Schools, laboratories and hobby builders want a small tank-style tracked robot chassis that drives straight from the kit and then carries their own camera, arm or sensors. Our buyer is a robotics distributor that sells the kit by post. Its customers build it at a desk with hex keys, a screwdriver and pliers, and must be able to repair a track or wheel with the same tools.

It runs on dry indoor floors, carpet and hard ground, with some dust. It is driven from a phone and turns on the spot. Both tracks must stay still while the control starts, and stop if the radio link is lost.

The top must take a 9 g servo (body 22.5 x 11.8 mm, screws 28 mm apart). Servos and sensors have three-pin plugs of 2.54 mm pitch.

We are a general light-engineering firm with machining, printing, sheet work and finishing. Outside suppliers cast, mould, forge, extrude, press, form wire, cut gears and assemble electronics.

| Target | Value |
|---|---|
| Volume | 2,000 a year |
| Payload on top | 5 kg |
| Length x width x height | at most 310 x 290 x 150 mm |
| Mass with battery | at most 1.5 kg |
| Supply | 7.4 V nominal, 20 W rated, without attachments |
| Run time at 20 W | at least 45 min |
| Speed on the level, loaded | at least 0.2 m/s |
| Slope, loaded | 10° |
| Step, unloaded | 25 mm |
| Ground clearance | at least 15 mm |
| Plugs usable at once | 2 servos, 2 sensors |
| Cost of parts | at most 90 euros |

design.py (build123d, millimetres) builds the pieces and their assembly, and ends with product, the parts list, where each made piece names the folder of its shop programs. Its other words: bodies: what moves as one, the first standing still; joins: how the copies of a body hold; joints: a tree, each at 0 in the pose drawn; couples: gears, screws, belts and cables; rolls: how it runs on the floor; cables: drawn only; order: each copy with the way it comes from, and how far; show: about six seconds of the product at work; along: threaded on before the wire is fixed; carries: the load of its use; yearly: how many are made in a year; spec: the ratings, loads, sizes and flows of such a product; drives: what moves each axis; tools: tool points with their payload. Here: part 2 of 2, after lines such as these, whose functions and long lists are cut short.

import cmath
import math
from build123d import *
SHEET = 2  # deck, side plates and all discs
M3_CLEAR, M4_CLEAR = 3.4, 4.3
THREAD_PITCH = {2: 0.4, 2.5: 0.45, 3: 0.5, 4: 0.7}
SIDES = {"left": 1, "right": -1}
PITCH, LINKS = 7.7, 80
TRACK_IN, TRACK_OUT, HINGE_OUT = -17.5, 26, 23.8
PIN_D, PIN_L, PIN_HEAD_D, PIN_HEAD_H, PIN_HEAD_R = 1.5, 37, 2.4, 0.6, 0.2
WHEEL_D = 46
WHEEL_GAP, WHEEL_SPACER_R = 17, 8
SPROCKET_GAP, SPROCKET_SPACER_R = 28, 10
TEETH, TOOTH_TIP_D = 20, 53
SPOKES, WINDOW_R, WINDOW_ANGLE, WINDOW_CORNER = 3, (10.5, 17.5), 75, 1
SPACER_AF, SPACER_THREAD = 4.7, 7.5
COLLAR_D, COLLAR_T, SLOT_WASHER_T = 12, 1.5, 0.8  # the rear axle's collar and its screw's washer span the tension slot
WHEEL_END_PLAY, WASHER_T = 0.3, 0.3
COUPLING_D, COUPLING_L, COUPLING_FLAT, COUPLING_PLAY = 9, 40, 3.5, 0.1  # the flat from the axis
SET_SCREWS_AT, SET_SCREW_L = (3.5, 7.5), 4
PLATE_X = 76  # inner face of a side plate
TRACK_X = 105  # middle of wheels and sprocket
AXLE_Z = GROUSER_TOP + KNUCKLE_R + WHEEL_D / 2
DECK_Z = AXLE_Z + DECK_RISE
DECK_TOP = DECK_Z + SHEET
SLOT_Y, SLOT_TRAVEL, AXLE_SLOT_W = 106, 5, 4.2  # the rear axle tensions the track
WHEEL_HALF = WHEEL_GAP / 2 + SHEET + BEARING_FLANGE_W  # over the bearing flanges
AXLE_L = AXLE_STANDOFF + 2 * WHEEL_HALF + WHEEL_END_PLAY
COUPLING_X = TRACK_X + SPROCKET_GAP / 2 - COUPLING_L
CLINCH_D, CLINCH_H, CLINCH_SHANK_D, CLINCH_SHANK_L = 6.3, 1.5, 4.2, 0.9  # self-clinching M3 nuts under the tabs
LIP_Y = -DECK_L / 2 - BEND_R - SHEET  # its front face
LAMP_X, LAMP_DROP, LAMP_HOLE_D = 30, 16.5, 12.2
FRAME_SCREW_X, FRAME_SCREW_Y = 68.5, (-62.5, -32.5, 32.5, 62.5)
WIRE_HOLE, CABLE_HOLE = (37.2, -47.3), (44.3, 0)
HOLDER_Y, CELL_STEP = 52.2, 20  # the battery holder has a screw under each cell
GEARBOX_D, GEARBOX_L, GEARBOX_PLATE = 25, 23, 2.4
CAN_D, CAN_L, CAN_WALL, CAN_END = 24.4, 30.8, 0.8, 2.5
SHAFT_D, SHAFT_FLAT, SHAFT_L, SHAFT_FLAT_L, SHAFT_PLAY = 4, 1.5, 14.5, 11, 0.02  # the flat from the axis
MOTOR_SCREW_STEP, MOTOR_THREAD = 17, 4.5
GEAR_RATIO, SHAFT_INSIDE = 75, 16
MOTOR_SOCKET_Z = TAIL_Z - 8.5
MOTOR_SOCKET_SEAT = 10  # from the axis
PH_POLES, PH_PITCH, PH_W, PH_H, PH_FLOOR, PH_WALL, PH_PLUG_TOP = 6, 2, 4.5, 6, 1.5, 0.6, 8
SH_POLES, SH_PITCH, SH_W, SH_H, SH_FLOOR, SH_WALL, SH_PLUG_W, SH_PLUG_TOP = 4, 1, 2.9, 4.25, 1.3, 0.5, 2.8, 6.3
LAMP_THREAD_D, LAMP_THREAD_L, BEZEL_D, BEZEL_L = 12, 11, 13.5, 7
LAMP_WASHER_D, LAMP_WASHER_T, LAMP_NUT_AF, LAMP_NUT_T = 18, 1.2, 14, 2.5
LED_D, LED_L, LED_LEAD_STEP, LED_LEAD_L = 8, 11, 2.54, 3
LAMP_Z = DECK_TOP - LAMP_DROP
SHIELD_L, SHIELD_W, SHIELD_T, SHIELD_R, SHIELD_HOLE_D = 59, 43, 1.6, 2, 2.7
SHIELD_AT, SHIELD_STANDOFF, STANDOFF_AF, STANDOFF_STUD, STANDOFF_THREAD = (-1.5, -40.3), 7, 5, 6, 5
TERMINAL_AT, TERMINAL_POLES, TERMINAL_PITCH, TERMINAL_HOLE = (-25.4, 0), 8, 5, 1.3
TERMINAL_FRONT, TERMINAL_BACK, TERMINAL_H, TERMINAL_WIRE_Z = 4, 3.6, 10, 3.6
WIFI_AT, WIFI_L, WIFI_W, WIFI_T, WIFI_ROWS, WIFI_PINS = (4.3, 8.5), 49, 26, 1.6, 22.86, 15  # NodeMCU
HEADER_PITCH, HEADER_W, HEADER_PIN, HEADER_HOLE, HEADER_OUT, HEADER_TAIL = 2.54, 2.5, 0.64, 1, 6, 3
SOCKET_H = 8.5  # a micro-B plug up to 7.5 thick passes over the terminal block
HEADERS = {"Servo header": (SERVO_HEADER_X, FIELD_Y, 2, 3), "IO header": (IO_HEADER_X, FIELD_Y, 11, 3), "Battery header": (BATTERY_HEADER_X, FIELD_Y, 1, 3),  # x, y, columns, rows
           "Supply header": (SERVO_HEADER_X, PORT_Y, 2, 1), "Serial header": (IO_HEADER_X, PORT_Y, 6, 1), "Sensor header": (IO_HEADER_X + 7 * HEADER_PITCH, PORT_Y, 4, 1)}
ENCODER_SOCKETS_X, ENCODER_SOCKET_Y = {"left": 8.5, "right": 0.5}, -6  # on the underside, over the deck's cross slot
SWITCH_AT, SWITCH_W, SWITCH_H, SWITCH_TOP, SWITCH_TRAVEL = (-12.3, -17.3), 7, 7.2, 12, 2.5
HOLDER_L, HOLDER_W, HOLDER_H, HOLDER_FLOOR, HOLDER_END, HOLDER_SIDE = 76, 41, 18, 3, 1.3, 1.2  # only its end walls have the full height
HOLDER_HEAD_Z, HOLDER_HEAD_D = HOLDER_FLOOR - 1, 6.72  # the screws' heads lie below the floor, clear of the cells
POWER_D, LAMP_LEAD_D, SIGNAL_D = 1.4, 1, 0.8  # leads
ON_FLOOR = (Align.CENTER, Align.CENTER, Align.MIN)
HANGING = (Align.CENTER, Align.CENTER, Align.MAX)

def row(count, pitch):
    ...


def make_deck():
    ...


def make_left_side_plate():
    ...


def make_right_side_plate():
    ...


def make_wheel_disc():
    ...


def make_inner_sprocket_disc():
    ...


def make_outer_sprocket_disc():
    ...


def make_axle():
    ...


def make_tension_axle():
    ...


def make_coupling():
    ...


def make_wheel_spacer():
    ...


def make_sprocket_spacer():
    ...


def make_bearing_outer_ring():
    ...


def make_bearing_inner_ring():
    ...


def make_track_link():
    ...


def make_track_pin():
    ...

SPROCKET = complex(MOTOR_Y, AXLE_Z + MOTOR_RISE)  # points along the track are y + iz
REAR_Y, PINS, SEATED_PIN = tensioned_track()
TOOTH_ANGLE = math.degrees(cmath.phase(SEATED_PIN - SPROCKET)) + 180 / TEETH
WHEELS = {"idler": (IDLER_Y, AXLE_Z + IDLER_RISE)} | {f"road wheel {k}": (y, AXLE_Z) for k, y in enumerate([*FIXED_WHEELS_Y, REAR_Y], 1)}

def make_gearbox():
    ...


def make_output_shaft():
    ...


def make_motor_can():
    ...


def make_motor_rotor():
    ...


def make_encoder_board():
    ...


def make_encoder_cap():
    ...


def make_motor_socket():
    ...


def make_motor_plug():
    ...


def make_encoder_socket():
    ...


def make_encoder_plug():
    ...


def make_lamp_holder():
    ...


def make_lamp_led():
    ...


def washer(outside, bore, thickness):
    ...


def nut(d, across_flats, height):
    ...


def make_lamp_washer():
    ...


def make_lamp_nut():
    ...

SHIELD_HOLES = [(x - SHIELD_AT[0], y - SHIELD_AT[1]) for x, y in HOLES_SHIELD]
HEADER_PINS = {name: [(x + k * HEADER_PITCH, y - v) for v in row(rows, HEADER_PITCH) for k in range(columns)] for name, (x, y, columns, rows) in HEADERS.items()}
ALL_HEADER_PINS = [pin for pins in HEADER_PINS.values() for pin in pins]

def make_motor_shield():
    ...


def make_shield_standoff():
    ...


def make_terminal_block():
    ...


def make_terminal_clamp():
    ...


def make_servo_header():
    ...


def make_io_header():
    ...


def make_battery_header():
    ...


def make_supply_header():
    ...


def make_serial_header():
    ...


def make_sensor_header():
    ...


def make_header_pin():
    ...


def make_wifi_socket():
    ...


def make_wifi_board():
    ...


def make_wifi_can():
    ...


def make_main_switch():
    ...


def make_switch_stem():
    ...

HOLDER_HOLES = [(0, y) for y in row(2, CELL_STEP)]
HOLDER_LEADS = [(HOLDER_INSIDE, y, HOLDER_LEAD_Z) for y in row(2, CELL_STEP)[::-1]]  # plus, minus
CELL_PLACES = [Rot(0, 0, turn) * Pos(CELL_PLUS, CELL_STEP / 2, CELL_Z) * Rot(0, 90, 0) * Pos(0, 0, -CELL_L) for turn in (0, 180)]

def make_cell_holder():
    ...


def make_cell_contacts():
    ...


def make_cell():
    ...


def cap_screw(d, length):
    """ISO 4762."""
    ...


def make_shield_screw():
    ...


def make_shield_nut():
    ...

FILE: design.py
def make_frame_nut():
    with BuildPart() as body:  # self-clinching
        Cylinder(CLINCH_D / 2, CLINCH_H, align=ON_FLOOR)
        Cylinder(CLINCH_SHANK_D / 2, CLINCH_SHANK_L, align=HANGING)
        Hole(3 / 2)
    return body.part


def make_holder_screw():
    with BuildPart() as body:  # ISO 10642
        Cone(3 / 2, HOLDER_HEAD_D / 2, (HOLDER_HEAD_D - 3) / 2, align=HANGING)
        Cylinder(3 / 2, 8, align=HANGING)
        with BuildSketch():
            RegularPolygon(2 / 2, 6, major_radius=False)
        extrude(amount=-1.2, mode=Mode.SUBTRACT)
    return body.part


def make_holder_nut():
    hexagon = nut(3, 5.5, 2.4)
    with BuildPart() as body:  # ISO 10511
        add(hexagon)
        with Locations((0, 0, 2.4)):  # the collar over the nylon ring
            Cylinder(5.2 / 2, 1.6, align=ON_FLOOR)
        fillet(body.edges().sort_by(Axis.Z)[-1], 0.4)
        Hole(3 / 2)
    return body.part


def make_set_screw():
    with BuildPart() as body:  # ISO 4026
        Cylinder(3 / 2, SET_SCREW_L, align=HANGING)
        chamfer(body.edges().sort_by(Axis.Z)[0], 0.36)
        with BuildSketch():
            RegularPolygon(1.5 / 2, 6, major_radius=False)
        extrude(amount=-2, mode=Mode.SUBTRACT)
    return body.part


# ---------------------------------------------------------------- places

FLIP = Rot(180, 0, 0)
ENDS = (FLIP, Location())  # inner, outer


def across(s, x, y, z):
    """On side s, x from the middle: z points outward and y up."""
    return Location(Plane((s * x, y, z), (0, s, 0), (s, 0, 0)))


def on_spokes(hubs, radius):
    return [hub * Rot(0, 0, 360 * k / SPOKES) * Pos(radius, 0, 0) for hub in hubs for k in range(SPOKES)]


def link_planes(s):
    """One link serves both sides: on the right it is turned round. The first one closes the loop, in the free upper run."""
    pins = (PINS[LINKS // 2:] + PINS[:LINKS // 2])[::s]
    return [Plane((s * TRACK_X, a.real, a.imag), (s, 0, 0), (0, s * (a - b).imag, s * (b - a).real)) for a, b in zip(pins, pins[1:] + pins[:1])]


FRAME_SCREWS = [Pos(s * FRAME_SCREW_X, y, DECK_Z) for s in SIDES.values() for y in FRAME_SCREW_Y]
AXLES = [across(s, PLATE_X + SHEET, y, z) for s in SIDES.values() for y, z in WHEELS.values()]
TENSION_AXLES = AXLES[len(WHEELS) - 1::len(WHEELS)]
HUBS = [across(s, TRACK_X, y, z) * Rot(0, 0, 90) for s in SIDES.values() for y, z in WHEELS.values()]
MOTORS = [across(s, PLATE_X, SPROCKET.real, SPROCKET.imag) * Rot(0, 0, 90 - 90 * s) for s in SIDES.values()]  # sockets to the rear
MOTOR_SOCKETS = [motor * Location(Plane((MOTOR_SOCKET_SEAT, 0, MOTOR_SOCKET_Z), (0, s, 0), (1, 0, 0))) for motor, s in zip(MOTORS, SIDES.values())]
DRIVES = [across(s, TRACK_X, SPROCKET.real, SPROCKET.imag) * Rot(0, 0, s * (TOOTH_ANGLE - 90) - 90) for s in SIDES.values()]  # set screws up
COUPLINGS = [drive * Pos(0, 0, COUPLING_X - TRACK_X) for drive in DRIVES]
TRACK = [Location(plane) for s in SIDES.values() for plane in link_planes(s)]
LAMPS = [Location(Plane((s * LAMP_X, LIP_Y, LAMP_Z), (1, 0, 0), (0, -1, 0))) for s in SIDES.values()]
LAMP_BACK = Pos(0, 0, -SHEET - LAMP_WASHER_T)
SHIELD = Pos(*SHIELD_AT, DECK_TOP + SHIELD_STANDOFF)
SHIELD_TOP = SHIELD * Pos(0, 0, SHIELD_T)
SHIELD_POSTS = [SHIELD * Pos(x, y, -SHIELD_STANDOFF) for x, y in SHIELD_HOLES]
TERMINAL = SHIELD_TOP * Pos(*TERMINAL_AT) * Rot(0, 0, -90)
WIFI = SHIELD_TOP * Pos(*WIFI_AT, SOCKET_H)
SWITCH = SHIELD_TOP * Pos(*SWITCH_AT)
ENCODER_SOCKETS = [SHIELD * Pos(x, ENCODER_SOCKET_Y) * FLIP for x in ENCODER_SOCKETS_X.values()]
HEADER = {name: SHIELD_TOP * Pos(x, y) for name, (x, y, _, _) in HEADERS.items()}
HOLDER = Pos(0, HOLDER_Y, DECK_TOP) * Rot(0, 0, 180)

if __name__ == "__main__":
    wheel_disc, wheel_spacer, axle, outer_ring, inner_ring = make_wheel_disc(), make_wheel_spacer(), make_axle(), make_bearing_outer_ring(), make_bearing_inner_ring()
    inner_disc, outer_disc, sprocket_spacer, coupling, set_screw = make_inner_sprocket_disc(), make_outer_sprocket_disc(), make_sprocket_spacer(), make_coupling(), make_set_screw()
    link, pin = make_track_link(), make_track_pin()
    gearbox, shaft, can, rotor, encoder, cap = make_gearbox(), make_output_shaft(), make_motor_can(), make_motor_rotor(), make_encoder_board(), make_encoder_cap()
    motor_socket, motor_plug, encoder_socket, encoder_plug = make_motor_socket(), make_motor_plug(), make_encoder_socket(), make_encoder_plug()
    lamp_holder, led, lamp_washer, lamp_nut = make_lamp_holder(), make_lamp_led(), make_lamp_washer(), make_lamp_nut()
    standoff, shield_screw, shield_nut, wifi_socket = make_shield_standoff(), make_shield_screw(), make_shield_nut(), make_wifi_socket()
    holder_screw, cell = make_holder_screw(), make_cell()
    terminal_clamp, header_pin, holder_nut, frame_nut, tension_axle = make_terminal_clamp(), make_header_pin(), make_holder_nut(), make_frame_nut(), make_tension_axle()
    m2x4, m3x5, m3x8, m4x8, m4x10 = cap_screw(2, 4), cap_screw(3, 5), cap_screw(3, 8), cap_screw(4, 8), cap_screw(4, 10)
    m2_washer, m4_washer = washer(5, 2.2, WASHER_T), washer(9, M4_CLEAR, SLOT_WASHER_T)
    assembly = Compound(children=[
        Pos(0, 0, DECK_Z) * make_deck(),  # Deck-1
        across(1, PLATE_X, 0, AXLE_Z) * make_left_side_plate(),  # Left side plate-1
        across(-1, PLATE_X, 0, AXLE_Z) * make_right_side_plate(),  # Right side plate-1
        *[place * Pos(0, 0, SHEET) * m3x8 for place in FRAME_SCREWS],  # Frame screw
        *[place * Pos(0, 0, -SHEET) * FLIP * frame_nut for place in FRAME_SCREWS],  # Frame nut
        *[place * axle for place in AXLES if place not in TENSION_AXLES],  # Axle
        *[place * tension_axle for place in TENSION_AXLES],  # Tension axle
        *[place * Pos(0, 0, -SHEET) * FLIP * m4_washer for place in TENSION_AXLES],  # Tension washer
        *[place * Pos(0, 0, -SHEET - SLOT_WASHER_T * (place in TENSION_AXLES)) * FLIP * m4x8 for place in AXLES],  # Axle screw with thread lock
        *[place * Pos(0, 0, AXLE_L) * m2_washer for place in AXLES],  # Wheel washer
        *[place * Pos(0, 0, AXLE_L + WASHER_T) * m2x4 for place in AXLES],  # Wheel screw with thread lock
        *[hub * end * Pos(0, 0, WHEEL_GAP / 2) * wheel_disc for hub in HUBS for end in ENDS],  # Wheel disc
        *[hub * end * Pos(0, 0, WHEEL_HALF) * FLIP * outer_ring for hub in HUBS for end in ENDS],  # Bearing outer ring
        *[hub * end * Pos(0, 0, WHEEL_HALF) * FLIP * inner_ring for hub in HUBS for end in ENDS],  # Bearing inner ring
        *[place * Pos(0, 0, -WHEEL_GAP / 2) * wheel_spacer for place in on_spokes(HUBS, WHEEL_SPACER_R)],  # Wheel spacer
        *[place * end * Pos(0, 0, WHEEL_GAP / 2 + SHEET) * m3x8 for place in on_spokes(HUBS, WHEEL_SPACER_R) for end in ENDS],  # Wheel spacer screw with thread lock
        *[place * coupling for place in COUPLINGS],  # Coupling
        *[place * Pos(-SHAFT_FLAT - SET_SCREW_L, 0, z) * Rot(0, -90, 0) * set_screw for place in COUPLINGS for z in SET_SCREWS_AT],  # Set screw with thread lock
        *[drive * Pos(0, 0, -SPROCKET_GAP / 2 - SHEET) * inner_disc for drive in DRIVES],  # Inner sprocket disc
        *[drive * Pos(0, 0, SPROCKET_GAP / 2) * outer_disc for drive in DRIVES],  # Outer sprocket disc
        *[place * Pos(0, 0, -SPROCKET_GAP / 2) * sprocket_spacer for place in on_spokes(DRIVES, SPROCKET_SPACER_R)],  # Sprocket spacer
        *[place * end * Pos(0, 0, SPROCKET_GAP / 2 + SHEET) * m3x8 for place in on_spokes(DRIVES, SPROCKET_SPACER_R) for end in ENDS],  # Sprocket spacer screw with thread lock
        *[drive * Pos(0, 0, SPROCKET_GAP / 2 + SHEET) * m4x10 for drive in DRIVES],  # Sprocket centre screw with thread lock
        *[place * link for place in TRACK],  # Track link
        *[place * Pos(HINGE_OUT, 0, 0) * Rot(0, -90, 0) * pin for place in TRACK],  # Track pin
        *[place * gearbox for place in MOTORS],  # Gearbox
        *[drive * Pos(0, 0, PLATE_X - TRACK_X) * shaft for drive in DRIVES],  # Output shaft
        *[place * can for place in MOTORS],  # Motor can
        *[place * rotor for place in MOTORS],  # Motor rotor
        *[place * encoder for place in MOTORS],  # Encoder board
        *[place * cap for place in MOTORS],  # Encoder cap
        *[place * motor_socket for place in MOTOR_SOCKETS],  # Motor socket
        *[place * motor_plug for place in MOTOR_SOCKETS],  # Motor plug
        *[place * Pos(x, 0, SHEET) * m3x5 for place in MOTORS for x in row(2, MOTOR_SCREW_STEP)],  # Motor screw with thread lock
        *[place * lamp_holder for place in LAMPS],  # Headlight holder
        *[place * led for place in LAMPS],  # Headlight LED
        *[place * face * lamp_washer for place in LAMPS for face in (Location(), LAMP_BACK)],  # Headlight washer
        *[place * LAMP_BACK * FLIP * lamp_nut for place in LAMPS],  # Headlight nut
        SHIELD * make_motor_shield(),  # Motor shield-1
        *[place * standoff for place in SHIELD_POSTS],  # Shield standoff
        *[place * Pos(0, 0, -SHEET) * FLIP * shield_screw for place in SHIELD_POSTS],  # Shield screw
        *[place * Pos(0, 0, SHIELD_STANDOFF + SHIELD_T) * Rot(0, 0, 30) * shield_nut for place in SHIELD_POSTS],  # Shield nut
        TERMINAL * make_terminal_block(),  # Terminal block-1
        *[TERMINAL * Pos(x, 0) * terminal_clamp for x in row(TERMINAL_POLES, TERMINAL_PITCH)],  # Terminal clamp
        *[WIFI * Pos(0, y, -SOCKET_H) * wifi_socket for y in row(2, WIFI_ROWS)],  # WiFi socket
        WIFI * make_wifi_board(),  # WiFi board-1
        WIFI * make_wifi_can(),  # WiFi can-1
        *[place * encoder_socket for place in ENCODER_SOCKETS],  # Encoder socket
        *[place * encoder_plug for place in ENCODER_SOCKETS],  # Encoder plug
        HEADER["Servo header"] * make_servo_header(),  # Servo header-1
        HEADER["IO header"] * make_io_header(),  # IO header-1
        HEADER["Battery header"] * make_battery_header(),  # Battery header-1
        HEADER["Supply header"] * make_supply_header(),  # Supply header-1
        HEADER["Serial header"] * make_serial_header(),  # Serial header-1
        HEADER["Sensor header"] * make_sensor_header(),  # Sensor header-1
        *[SHIELD_TOP * Pos(x, y) * header_pin for x, y in ALL_HEADER_PINS],  # Header pin
        SWITCH * make_main_switch(),  # Main switch-1
        SWITCH * make_switch_stem(),  # Switch stem-1
        HOLDER * make_cell_holder(),  # Battery holder-1
        HOLDER * make_cell_contacts(),  # Battery contacts-1
        *[HOLDER * Pos(x, y, HOLDER_HEAD_Z) * holder_screw for x, y in HOLDER_HOLES],  # Holder screw
        *[HOLDER * Pos(x, y, -SHEET) * FLIP * holder_nut for x, y in HOLDER_HOLES],  # Holder nut
        *[HOLDER * place * cell for place in CELL_PLACES],  # Battery cell
    ])


# ---------------------------------------------------------------- the product

def copies(piece, group=0, each=1):
    """The names of the copies that belong to one wheel, side or track, counted from 0."""
    return [f"{piece}-{group * each + k + 1}" for k in range(each)]


def made(folder, material, finish):
    return {"folder": folder, "material": material, "finish": finish}


def bought(name, material, finish, grams, **more):
    return {"bought": name, "material": material, "finish": finish, "grams": grams, **more}


def stainless(name):
    return {"bought": name, "finish": "stainless steel"}


def thread(d, pitch, start, end, male=False):
    return {"male": male, "d": d, "pitch": pitch, "from": start, "to": end}


def bought_spacer(length):
    return bought(f"hexagon standoff M3 x {length}, female-female, {SPACER_AF} across flats, brass", "brass", "brass", round(0.11 * length, 1),
                  threads=[thread(3, THREAD_PITCH[3], [0, 0, 0], [0, 0, SPACER_THREAD]), thread(3, THREAD_PITCH[3], [0, 0, length], [0, 0, length - SPACER_THREAD])])


def put(names, way=None, travel=20):
    return {"put": names, "from": way, "travel": travel} if way else {"put": names}


ALLOY, GOLD = "aluminium 5052-H32", "#f0c020 anodised aluminium"
BEARING = "flanged ball bearing MF84ZZ, 4 x 8 x 3"
GEARMOTOR = f"gear motor 25 mm with spur gearbox {GEAR_RATIO}:1 and Hall encoder, 9 V, 150 rpm, 0.29 N m"
HEADLIGHT = "white LED 8 mm, 3.1 V 20 mA, in a chrome panel holder M12 x 1"
TERMINALS = "screw terminal for boards, 8 poles at 5 mm, 10 A"
PIN_HEADER = f"pin header, one or three rows at {HEADER_PITCH} mm, straight, snapped to length"
NODEMCU = "NodeMCU ESP8266 WiFi module, 4.5 to 10 V, 0.5 W"
PUSH_SWITCH = "PCB latching push switch 7 x 7, self-locking"
BATTERY_HOLDER = f"battery holder for two protected 18650 cells in series, {HOLDER_L} x {HOLDER_W} x {HOLDER_H}, with leads"
pieces = {
    "Deck": made("deck", ALLOY, GOLD),
    "Left side plate": made("left_side_plate", ALLOY, GOLD),
    "Right side plate": made("right_side_plate", ALLOY, GOLD),
    "Wheel disc": made("wheel_disc", ALLOY, GOLD),
    "Inner sprocket disc": made("inner_sprocket_disc", ALLOY, GOLD),
    "Outer sprocket disc": made("outer_sprocket_disc", ALLOY, GOLD),
    "Axle": made("axle", "stainless steel 304", "stainless steel"),
    "Tension axle": made("tension_axle", "stainless steel 304", "stainless steel"),
    "Coupling": made("coupling", "aluminium 6061-T6", "aluminium"),
    "Track link": made("track_link", "acetal (POM)", "black plastic"),
    "Track pin": made("track_pin", "stainless steel 304", "stainless steel"),
    "Motor shield": made("motor_shield", "FR4", "black plastic"),
    "Frame screw": stainless("ISO4762 M3x8"),
    "Frame nut": stainless("CLINCH M3"),
    "Axle screw with thread lock": stainless("ISO4762 M4x8"),
    "Tension washer": stainless("ISO7089 M4"),
    "Wheel washer": stainless("ISO7089 M2"),
    "Wheel screw with thread lock": stainless("ISO4762 M2x4"),
    "Wheel spacer screw with thread lock": stainless("ISO4762 M3x8"),
    "Sprocket spacer screw with thread lock": stainless("ISO4762 M3x8"),
    "Sprocket centre screw with thread lock": stainless("ISO4762 M4x10"),
    "Motor screw with thread lock": stainless("ISO4762 M3x5"),
    "Shield screw": stainless("ISO7380 M2.5x6"),
    "Shield nut": stainless("ISO4032 M2.5"),
    "Holder screw": stainless("ISO10642 M3x8"),
    "Holder nut": stainless("ISO10511 M3"),
    "Set screw with thread lock": {"bought": "ISO4026 M3x4", "finish": "blackened steel"},
    "Wheel spacer": bought_spacer(WHEEL_GAP),
    "Sprocket spacer": bought_spacer(SPROCKET_GAP),
    "Shield standoff": bought(f"male-female hexagon standoff M2.5 x {SHIELD_STANDOFF} + {STANDOFF_STUD}, {STANDOFF_AF} across flats, brass", "brass", "brass", 1.3,
                              threads=[thread(2.5, THREAD_PITCH[2.5], [0, 0, 0], [0, 0, STANDOFF_THREAD]),
                                       thread(2.5, THREAD_PITCH[2.5], [0, 0, SHIELD_STANDOFF], [0, 0, SHIELD_STANDOFF + STANDOFF_STUD], True)]),
    "Bearing outer ring": bought(BEARING, "bearing steel", "steel", 0.45),
    "Bearing inner ring": bought(BEARING, "bearing steel", "steel", 0.2),
    "Gearbox": bought(GEARMOTOR, "steel", "steel", 40, threads=[thread(3, 0.5, [x, 0, 0], [x, 0, -MOTOR_THREAD]) for x in row(2, MOTOR_SCREW_STEP)]),
    "Output shaft": bought(GEARMOTOR, "steel", "steel", 3),
    "Motor can": bought(GEARMOTOR, "steel", "zinc steel", 33),
    "Motor rotor": bought(GEARMOTOR, "steel and copper", "copper", 19),
    "Encoder board": bought(GEARMOTOR, "FR4", "green plastic", 1.5),
    "Encoder cap": bought(GEARMOTOR, "ABS", "black plastic", 1.5),
    "Motor socket": bought(GEARMOTOR, "pa66", "white plastic", 0.3),
    "Motor plug": bought("JST PH plug, 6 poles, keyed, with crimped leads", "pa66", "white plastic", 0.4),
    "Encoder socket": bought("JST SH socket BM04B-SRSS-TB, 4 poles", "pa66", "white plastic", 0.1),
    "Encoder plug": bought("JST SH plug, 4 poles, keyed, with crimped leads", "pa66", "white plastic", 0.1),
    "Headlight holder": bought(HEADLIGHT, "brass", "chrome", 7, threads=[thread(LAMP_THREAD_D, 1, [0, 0, 0], [0, 0, -LAMP_THREAD_L], True)]),
    "Headlight LED": bought(HEADLIGHT, "epoxy", "clear", 0.6),
    "Headlight washer": bought("nylon washer 12.2 x 18 x 1.2", "PA6", "white plastic", 0.2),
    "Headlight nut": bought("panel nut M12 x 1, 14 across flats", "brass", "chrome", 1.1, threads=[thread(LAMP_THREAD_D, 1, [0, 0, 0], [0, 0, LAMP_NUT_T])]),
    "Terminal block": bought(TERMINALS, "pa66", "#1f7fd0 plastic", 2.1),
    "Terminal clamp": bought(TERMINALS, "brass, tinned", "tin", 0.6),
    "WiFi socket": bought(f"socket strip for square pins, 15 at 2.54 mm, {SOCKET_H} high", "pbt, glass-filled", "black plastic", 0.7),
    **{name: bought(PIN_HEADER, "pbt, glass-filled", "black plastic", round(0.02 * len(pins), 2)) for name, pins in HEADER_PINS.items()},
    "Header pin": bought(PIN_HEADER, "brass, gold flash", "gold", 0.04),
    "WiFi board": bought(NODEMCU, "FR4", "black plastic", 6.5),
    "WiFi can": bought(NODEMCU, "steel", "tin", 1.5),
    "Main switch": bought(PUSH_SWITCH, "pa66", "light grey plastic", 0.62),
    "Switch stem": bought(PUSH_SWITCH, "pom", "white plastic", 0.08),
    "Battery holder": bought(BATTERY_HOLDER, "ABS", "black plastic", 13),
    "Battery contacts": bought(BATTERY_HOLDER, "spring steel, nickel plated", "nickel", 2.8, flexible=True),
    "Battery cell": bought("protected lithium cell 18650, 3.7 V 2.6 Ah, 8 A", "steel", "blue plastic", 46),
}

UP, DOWN, FRONT, REAR, LEFT = [0, 0, 1], [0, 0, -1], [0, -1, 0], [0, 1, 0], [1, 0, 0]
bodies = {"frame": ["Deck-1"], "switch stem": ["Switch stem-1"]}
joints = [{"name": "main switch", "type": "slide", "on": "frame", "moves": "switch stem", "at": list(SWITCH.position), "axis": DOWN, "range": [0, SWITCH_TRAVEL]}]
CLAMPS, PIN_NAMES = copies("Terminal clamp", 0, TERMINAL_POLES), dict(zip(ALL_HEADER_PINS, copies("Header pin", 0, len(ALL_HEADER_PINS))))
joins = [[part, "Motor shield-1", "solder"] for part in [*CLAMPS, "Main switch-1", *PIN_NAMES.values(), *copies("WiFi socket", 0, 2), *copies("Encoder socket", 0, 2)]]
joins += [["WiFi board-1", socket, "press"] for socket in copies("WiFi socket", 0, 2)]
joins += [[f"{what} plug-{k}", f"{what} socket-{k}", "press"] for what in ("Motor", "Encoder") for k in (1, 2)]
joins += [[f"Headlight LED-{k}", f"Headlight holder-{k}", "press"] for k in (1, 2)]
joins += [[cell_name, "Battery holder-1", "snap"] for cell_name in copies("Battery cell", 0, 2)]
couples, drives, road_wheels = [], [], []
POSTS = len(SHIELD_HOLES)
order = [{"group": "shield", "steps": [
    put(["Motor shield-1"]), put(copies("Encoder socket", 0, 2), DOWN), put(copies("Shield standoff", 0, POSTS), DOWN), put(copies("Shield nut", 0, POSTS), UP),
    *[put([f"{name}-1", *[PIN_NAMES[pin] for pin in pins]], UP) for name, pins in HEADER_PINS.items()],
    put(["Terminal block-1", *CLAMPS], UP), put(copies("WiFi socket", 0, 2), UP), put(["Main switch-1", "Switch stem-1"], UP),
    put(copies("Encoder plug", 0, 2), DOWN)]}]  # these come up through the deck's cross slot, and are plugged in before the shield is screwed down

for n, (side, s) in enumerate(SIDES.items()):
    sprocket, plate, outside, inside = f"{side} sprocket", [f"{side.capitalize()} side plate-1"], [s, 0, 0], [-s, 0, 0]
    motor = [f"{part}-{n + 1}" for part in ("Gearbox", "Output shaft", "Motor can", "Motor rotor", "Encoder board", "Encoder cap", "Motor socket")]
    discs, spacers = copies("Inner sprocket disc", n) + copies("Outer sprocket disc", n), copies("Sprocket spacer", n, SPOKES)
    screws, hub = copies("Sprocket spacer screw with thread lock", n, 2 * SPOKES), copies("Coupling", n) + copies("Sprocket centre screw with thread lock", n)
    bodies[sprocket] = copies("Output shaft", n) + hub + copies("Set screw with thread lock", n, 2) + discs + spacers + screws
    bodies[f"{side} rotor"] = copies("Motor rotor", n)
    joints += [{"name": name, "type": "hinge", "on": "frame", "moves": name, "at": [s * x, SPROCKET.real, SPROCKET.imag], "axis": LEFT}
               for name, x in ((sprocket, PLATE_X), (f"{side} rotor", PLATE_X - GEARBOX_L - CAN_L / 2))]
    couples.append({"follows": f"{side} rotor", "drive": sprocket, "ratio": -GEAR_RATIO, "between": copies("Motor rotor", n) + copies("Output shaft", n), "unit": True})
    # The gearmotor's own figures at 9 V; on two cells it runs at about 800 degrees a second, and the bridge's limit leaves 0.42 N m of its peak
    drives.append({"joint": sprocket, "by": copies("Motor can", n) + copies("Motor rotor", n), "rated": 0.29, "peak": 0.93, "speed": 900})
    order.append({"group": sprocket, "steps": [put(discs[1:]), put(spacers, inside), put(screws[1::2], outside), put(discs[:1], inside), put(screws[::2], inside),
                                               put(hub[:1], inside, COUPLING_L), put(hub[1:], outside)]})
    frame_nuts = copies("Frame nut", n, len(FRAME_SCREW_Y))
    joins += [[frame_nut, *plate, "press"] for frame_nut in frame_nuts]
    side_steps = [put(plate), put(frame_nuts, DOWN), put(motor, inside), put(copies("Motor screw with thread lock", n, 2), outside)]
    for w, (name, (y, z)) in enumerate(WHEELS.items(), n * len(WHEELS)):
        wheel, discs, spacers, screws = f"{side} {name}", copies("Wheel disc", w, 2), copies("Wheel spacer", w, SPOKES), copies("Wheel spacer screw with thread lock", w, 2 * SPOKES)
        outer_rings, inner_rings = copies("Bearing outer ring", w, 2), copies("Bearing inner ring", w, 2)
        axle, axle_screw, keeper = copies("Axle", w - n), copies("Axle screw with thread lock", w), copies("Wheel washer", w) + copies("Wheel screw with thread lock", w)
        carrier, slot_washer = "frame", []
        if y == REAR_Y:
            carrier, axle, slot_washer = f"{side} tensioner", copies("Tension axle", n), copies("Tension washer", n)
            bodies[carrier] = axle + slot_washer + axle_screw + keeper + inner_rings
            # The slot runs on rearward, to take up wear; the range ends where a new track is taut
            joints.append({"name": carrier, "type": "slide", "on": "frame", "moves": carrier, "at": [s * PLATE_X, y, z], "axis": REAR,
                           "range": [round(SLOT_Y - SLOT_TRAVEL / 2 - y, 1), 0], "holds_by": axle + plate})
        bodies[wheel] = discs + outer_rings + spacers + screws
        joints.append({"name": wheel, "type": "hinge", "on": carrier, "moves": wheel, "at": [s * TRACK_X, y, z], "axis": LEFT})
        if z == AXLE_Z:
            road_wheels.append([wheel, discs[1]])
        joins += [[ring, disc, "press"] for ring, disc in zip(outer_rings, discs)]
        order.append({"group": wheel, "steps": [  # the axle lines the bearings up before the last three screws go in
            put(discs[:1]), put([outer_rings[0], inner_rings[0]], inside), put(spacers, outside), put(screws[::2], inside), put(discs[1:], outside),
            put([outer_rings[1], inner_rings[1]], outside), put(axle, inside, 30), put(screws[1::2], outside), put(keeper[:1], outside), put(keeper[1:], outside)]})
        side_steps += [put([f"@{wheel}"], outside), *[put([name], inside) for name in slot_washer + axle_screw]]
    order.append({"group": f"{side} side", "steps": [*side_steps, put([f"@{sprocket}"], outside, 50), put(copies("Set screw with thread lock", n, 2), list(-DRIVES[n].x_axis.direction))]})

order += [put(["Deck-1"]), put(copies("Headlight washer", 0, 4)[::2], FRONT), *[put(copies("Headlight holder", n) + copies("Headlight LED", n), FRONT) for n in range(2)],
          put(copies("Headlight washer", 0, 4)[1::2], REAR), put(copies("Headlight nut", 0, 2), REAR),
          put(["@shield"], UP), put(copies("Shield screw", 0, POSTS), DOWN),
          put(["Battery holder-1", "Battery contacts-1"], UP), put(copies("Holder screw", 0, 2), UP, 30), put(copies("Holder nut", 0, 2), DOWN),
          put(["@left side"], DOWN), put(["@right side"], DOWN), put(copies("Frame screw", 0, 8), UP)]
for n, s in enumerate(SIDES.values()):
    links, pins, planes = copies("Track link", n, LINKS), copies("Track pin", n, LINKS), link_planes(s)
    joins += [[pin_name, link_name, "press"] for pin_name, link_name in zip(pins, links)]
    order.append(put(links[1:2], list(planes[1].z_dir), 10))
    for k in range(2, LINKS):
        order += [put([links[k]], list(planes[k].z_dir), 10), put([pins[k]], [s, 0, 0], PIN_L + 3)]
    last = planes[0]  # it hooks over its neighbour and swings in under the next grouser
    order += [put(links[:1], list((last.y_dir - last.z_dir).normalized()), 6) | {"turn": {"at": list(last.origin), "axis": [s, 0, 0], "angle": -45}},
              put(pins[:2], [s, 0, 0], PIN_L + 3)]
# The leads are clamped from above, before the WiFi board goes in
order += [put(copies("Motor plug", 0, 2), REAR), put(["WiFi board-1", "WiFi can-1"], UP), put(copies("Battery cell", 0, 2), UP, 25)]


def spot(place, x, y, z):
    return (place * Pos(x, y, z)).position


def wire(d, colour, *corners):
    """A wire along straight runs, bent at each corner with four diameters' radius."""
    corners = [Vector(c) for c in corners]
    ways = [(b - a).normalized() for a, b in zip(corners, corners[1:])]
    through = [(corners[0], ways[0])]
    for corner, before, after in zip(corners[1:], ways, ways[1:]):
        reach = 4 * d * math.tan(math.radians(before.get_angle(after)) / 2)
        through += [(corner - before * reach, before), (corner + after * reach, after)]
    through.append((corners[-1], ways[-1]))
    return {"d": d, "finish": f"{colour} plastic", "through": [["frame", [round(v, 2) for v in at], [round(v, 3) for v in way]] for at, way in through]}


def into_terminal(pole, x):
    """The last run of a wire, from x into a pole of the terminal block, counted from the rear."""
    clamp = spot(TERMINAL, row(TERMINAL_POLES, TERMINAL_PITCH)[pole - 1], 0, TERMINAL_WIRE_Z)
    return Vector(x, clamp.Y, clamp.Z), clamp


# Rails: BAT, 7.4 V (6 to 8.4) from two protected 18650 cells, 2.7 A rated and 5.5 A for a moment, to poles 5 (+) and 6 (-), then fuse F1 (5 A slow).
#        VM, the same behind the reverse guard Q1 and the switch transistor Q2, also on header J9. The main switch cuts VM, and with it both drives; USB cannot feed it.
#        5V, 2 A, from converter U3, for two servos on J4 (RX and D8), also on J6.
#        3V3, from the WiFi board's regulator, 100 mA of it for the encoders, for sensors on J5 (D8 to D0, SD3, A0) and J8 (SD3, A0), and for the serial port J7.
# Left motor: bridge U1, enabled by D1, direction by D3, poles 1 and 2. Right motor: bridge U2, D2 and D4, poles 3 and 4. Each by the outer wires of its plug.
#        The bridges work from 4.5 V and limit a motor to 1.9 A, under the 2 A of its plug. Their enables are held low while the WiFi board starts or is flashed;
#        it drops them when the link is lost, or when a driven motor's encoder has stood for a second.
# Encoders: the four inner wires (A, ground, 3V3, B) to sockets under the shield, J3 (left, inputs D5 and D0) and J2 (right, D7 and D6).
# Headlights: in series from pole 8 (VM through R4, 10 to 18 mA) to pole 7. There is no brake: the bridges short the motors.
LANE = 2  # between power leads
LOOM_Z = DECK_Z - 8  # under the deck, over the motors
cables = []
for n, (socket, s) in enumerate(zip(MOTOR_SOCKETS, SIDES.values())):
    poles = [spot(socket, u, 0, PH_PLUG_TOP) for u in row(PH_POLES, PH_PITCH)[::-1]]
    for k, (at, colour) in enumerate(((poles[0], "red"), (poles[-1], "black"))):  # up through the right cable hole
        (entry, clamp), y = into_terminal(2 * n + k + 1, -CABLE_HOLE[0] - row(4, LANE)[2 * n + k]), CABLE_HOLE[1] - row(2, 2 * LANE)[n]
        cables.append(wire(POWER_D, colour, at, (at.X, y, at.Z), (entry.X, y, at.Z), (entry.X, y, entry.Z), entry, clamp))
    for k, (at, colour) in enumerate(zip(poles[1:-1], ("yellow", "green", "blue", "white"))):  # forward over the motors, and up through the cross slot
        end, behind = spot(ENCODER_SOCKETS[n], row(SH_POLES, SH_PITCH)[k], 0, SH_PLUG_TOP), at.Y + 4 + k * SH_PITCH
        cables.append(wire(SIGNAL_D, colour, at, (at.X, behind, at.Z), (at.X - 5 * s, behind, at.Z + 3), (end.X, behind, LOOM_Z), (end.X, end.Y, LOOM_Z), end))
for k, (at, colour) in enumerate(zip(HOLDER_LEADS, ("red", "black"))):  # over the deck, clear of the motors
    tag, (entry, clamp) = spot(HOLDER, *at), into_terminal(5 + k, -CABLE_HOLE[0] - (3 + k) * LANE)
    cables.append(wire(POWER_D, colour, tag, (entry.X, tag.Y, tag.Z), (entry.X, CABLE_HOLE[1] + 15, tag.Z), (entry.X, CABLE_HOLE[1] - 15, entry.Z), entry, clamp))
(left_minus, left_plus), (right_minus, right_plus) = [[spot(lamp, 0, v, -LAMP_THREAD_L - LED_LEAD_L) for v in row(2, LED_LEAD_STEP)] for lamp in LAMPS]
LOOP_Y = left_plus.Y + 5
cables.append(wire(LAMP_LEAD_D, "black", left_minus, (LAMP_X, LOOP_Y, left_minus.Z), (LAMP_X - 10, LOOP_Y, LAMP_Z), (LAMP_X - 12, LOOP_Y - 10, LAMP_Z + 2), (0, LOOP_Y - 11, LAMP_Z + 2),
                   (12 - LAMP_X, LOOP_Y - 15, LAMP_Z + 2), (10 - LAMP_X, LOOP_Y, LAMP_Z + 2), (-LAMP_X, LOOP_Y, right_plus.Z), right_plus))
for k, (leg, colour) in enumerate(((right_minus, "black"), (left_plus, "red"))):  # up through the right wire hole
    (entry, clamp), x, y = into_terminal(7 + k, -WIRE_HOLE[0] - 10), -WIRE_HOLE[0], WIRE_HOLE[1] - row(2, LANE)[k]
    cables.append(wire(LAMP_LEAD_D, colour, leg, leg + (0, 16, 0), (x, y - 12, leg.Z), (x, y, leg.Z), (x, y, DECK_TOP + 3), (entry.X, entry.Y, DECK_TOP + 4), entry, clamp))


def driven(turns):
    travel = turns * TEETH * PITCH
    return {"roll": travel, **{f"{side} sprocket": 360 * turns for side in SIDES}, **{f"{side} idler": round(math.degrees(2 * travel / WHEEL_D)) for side in SIDES}}


product = {
    "name": "Tracked aluminium tank chassis robot",
    "yearly": 2000,
    "pieces": pieces,
    "bodies": bodies,
    "joins": joins,
    "joints": joints,
    "couples": couples,
    "drives": drives,
    # The eight road wheels roll on the tracks' lower runs, which lie on the floor and which the sprockets pull
    "rolls": {"along": FRONT, "wheels": road_wheels},
    "tools": [{"on": "Deck-1", "at": [0, 0, DECK_TOP], "payload_kg": 5}],
    "carries": [{"on": ["Deck-1"], "newtons": 50}],
    "cables": cables,
    "order": order,
    "show": [{"move": {"main switch": 1.5}, "seconds": 0.4}, {"light": True, "seconds": 0.4},
             *[{"move": driven(turns), "seconds": seconds} for turns, seconds in ((2, 2.2), (-1, 2.4), (0, 1))]],
    "spec": {"size": [290, 270, None], "grams": 1350, "volts": 7.4, "watts": 20},
}
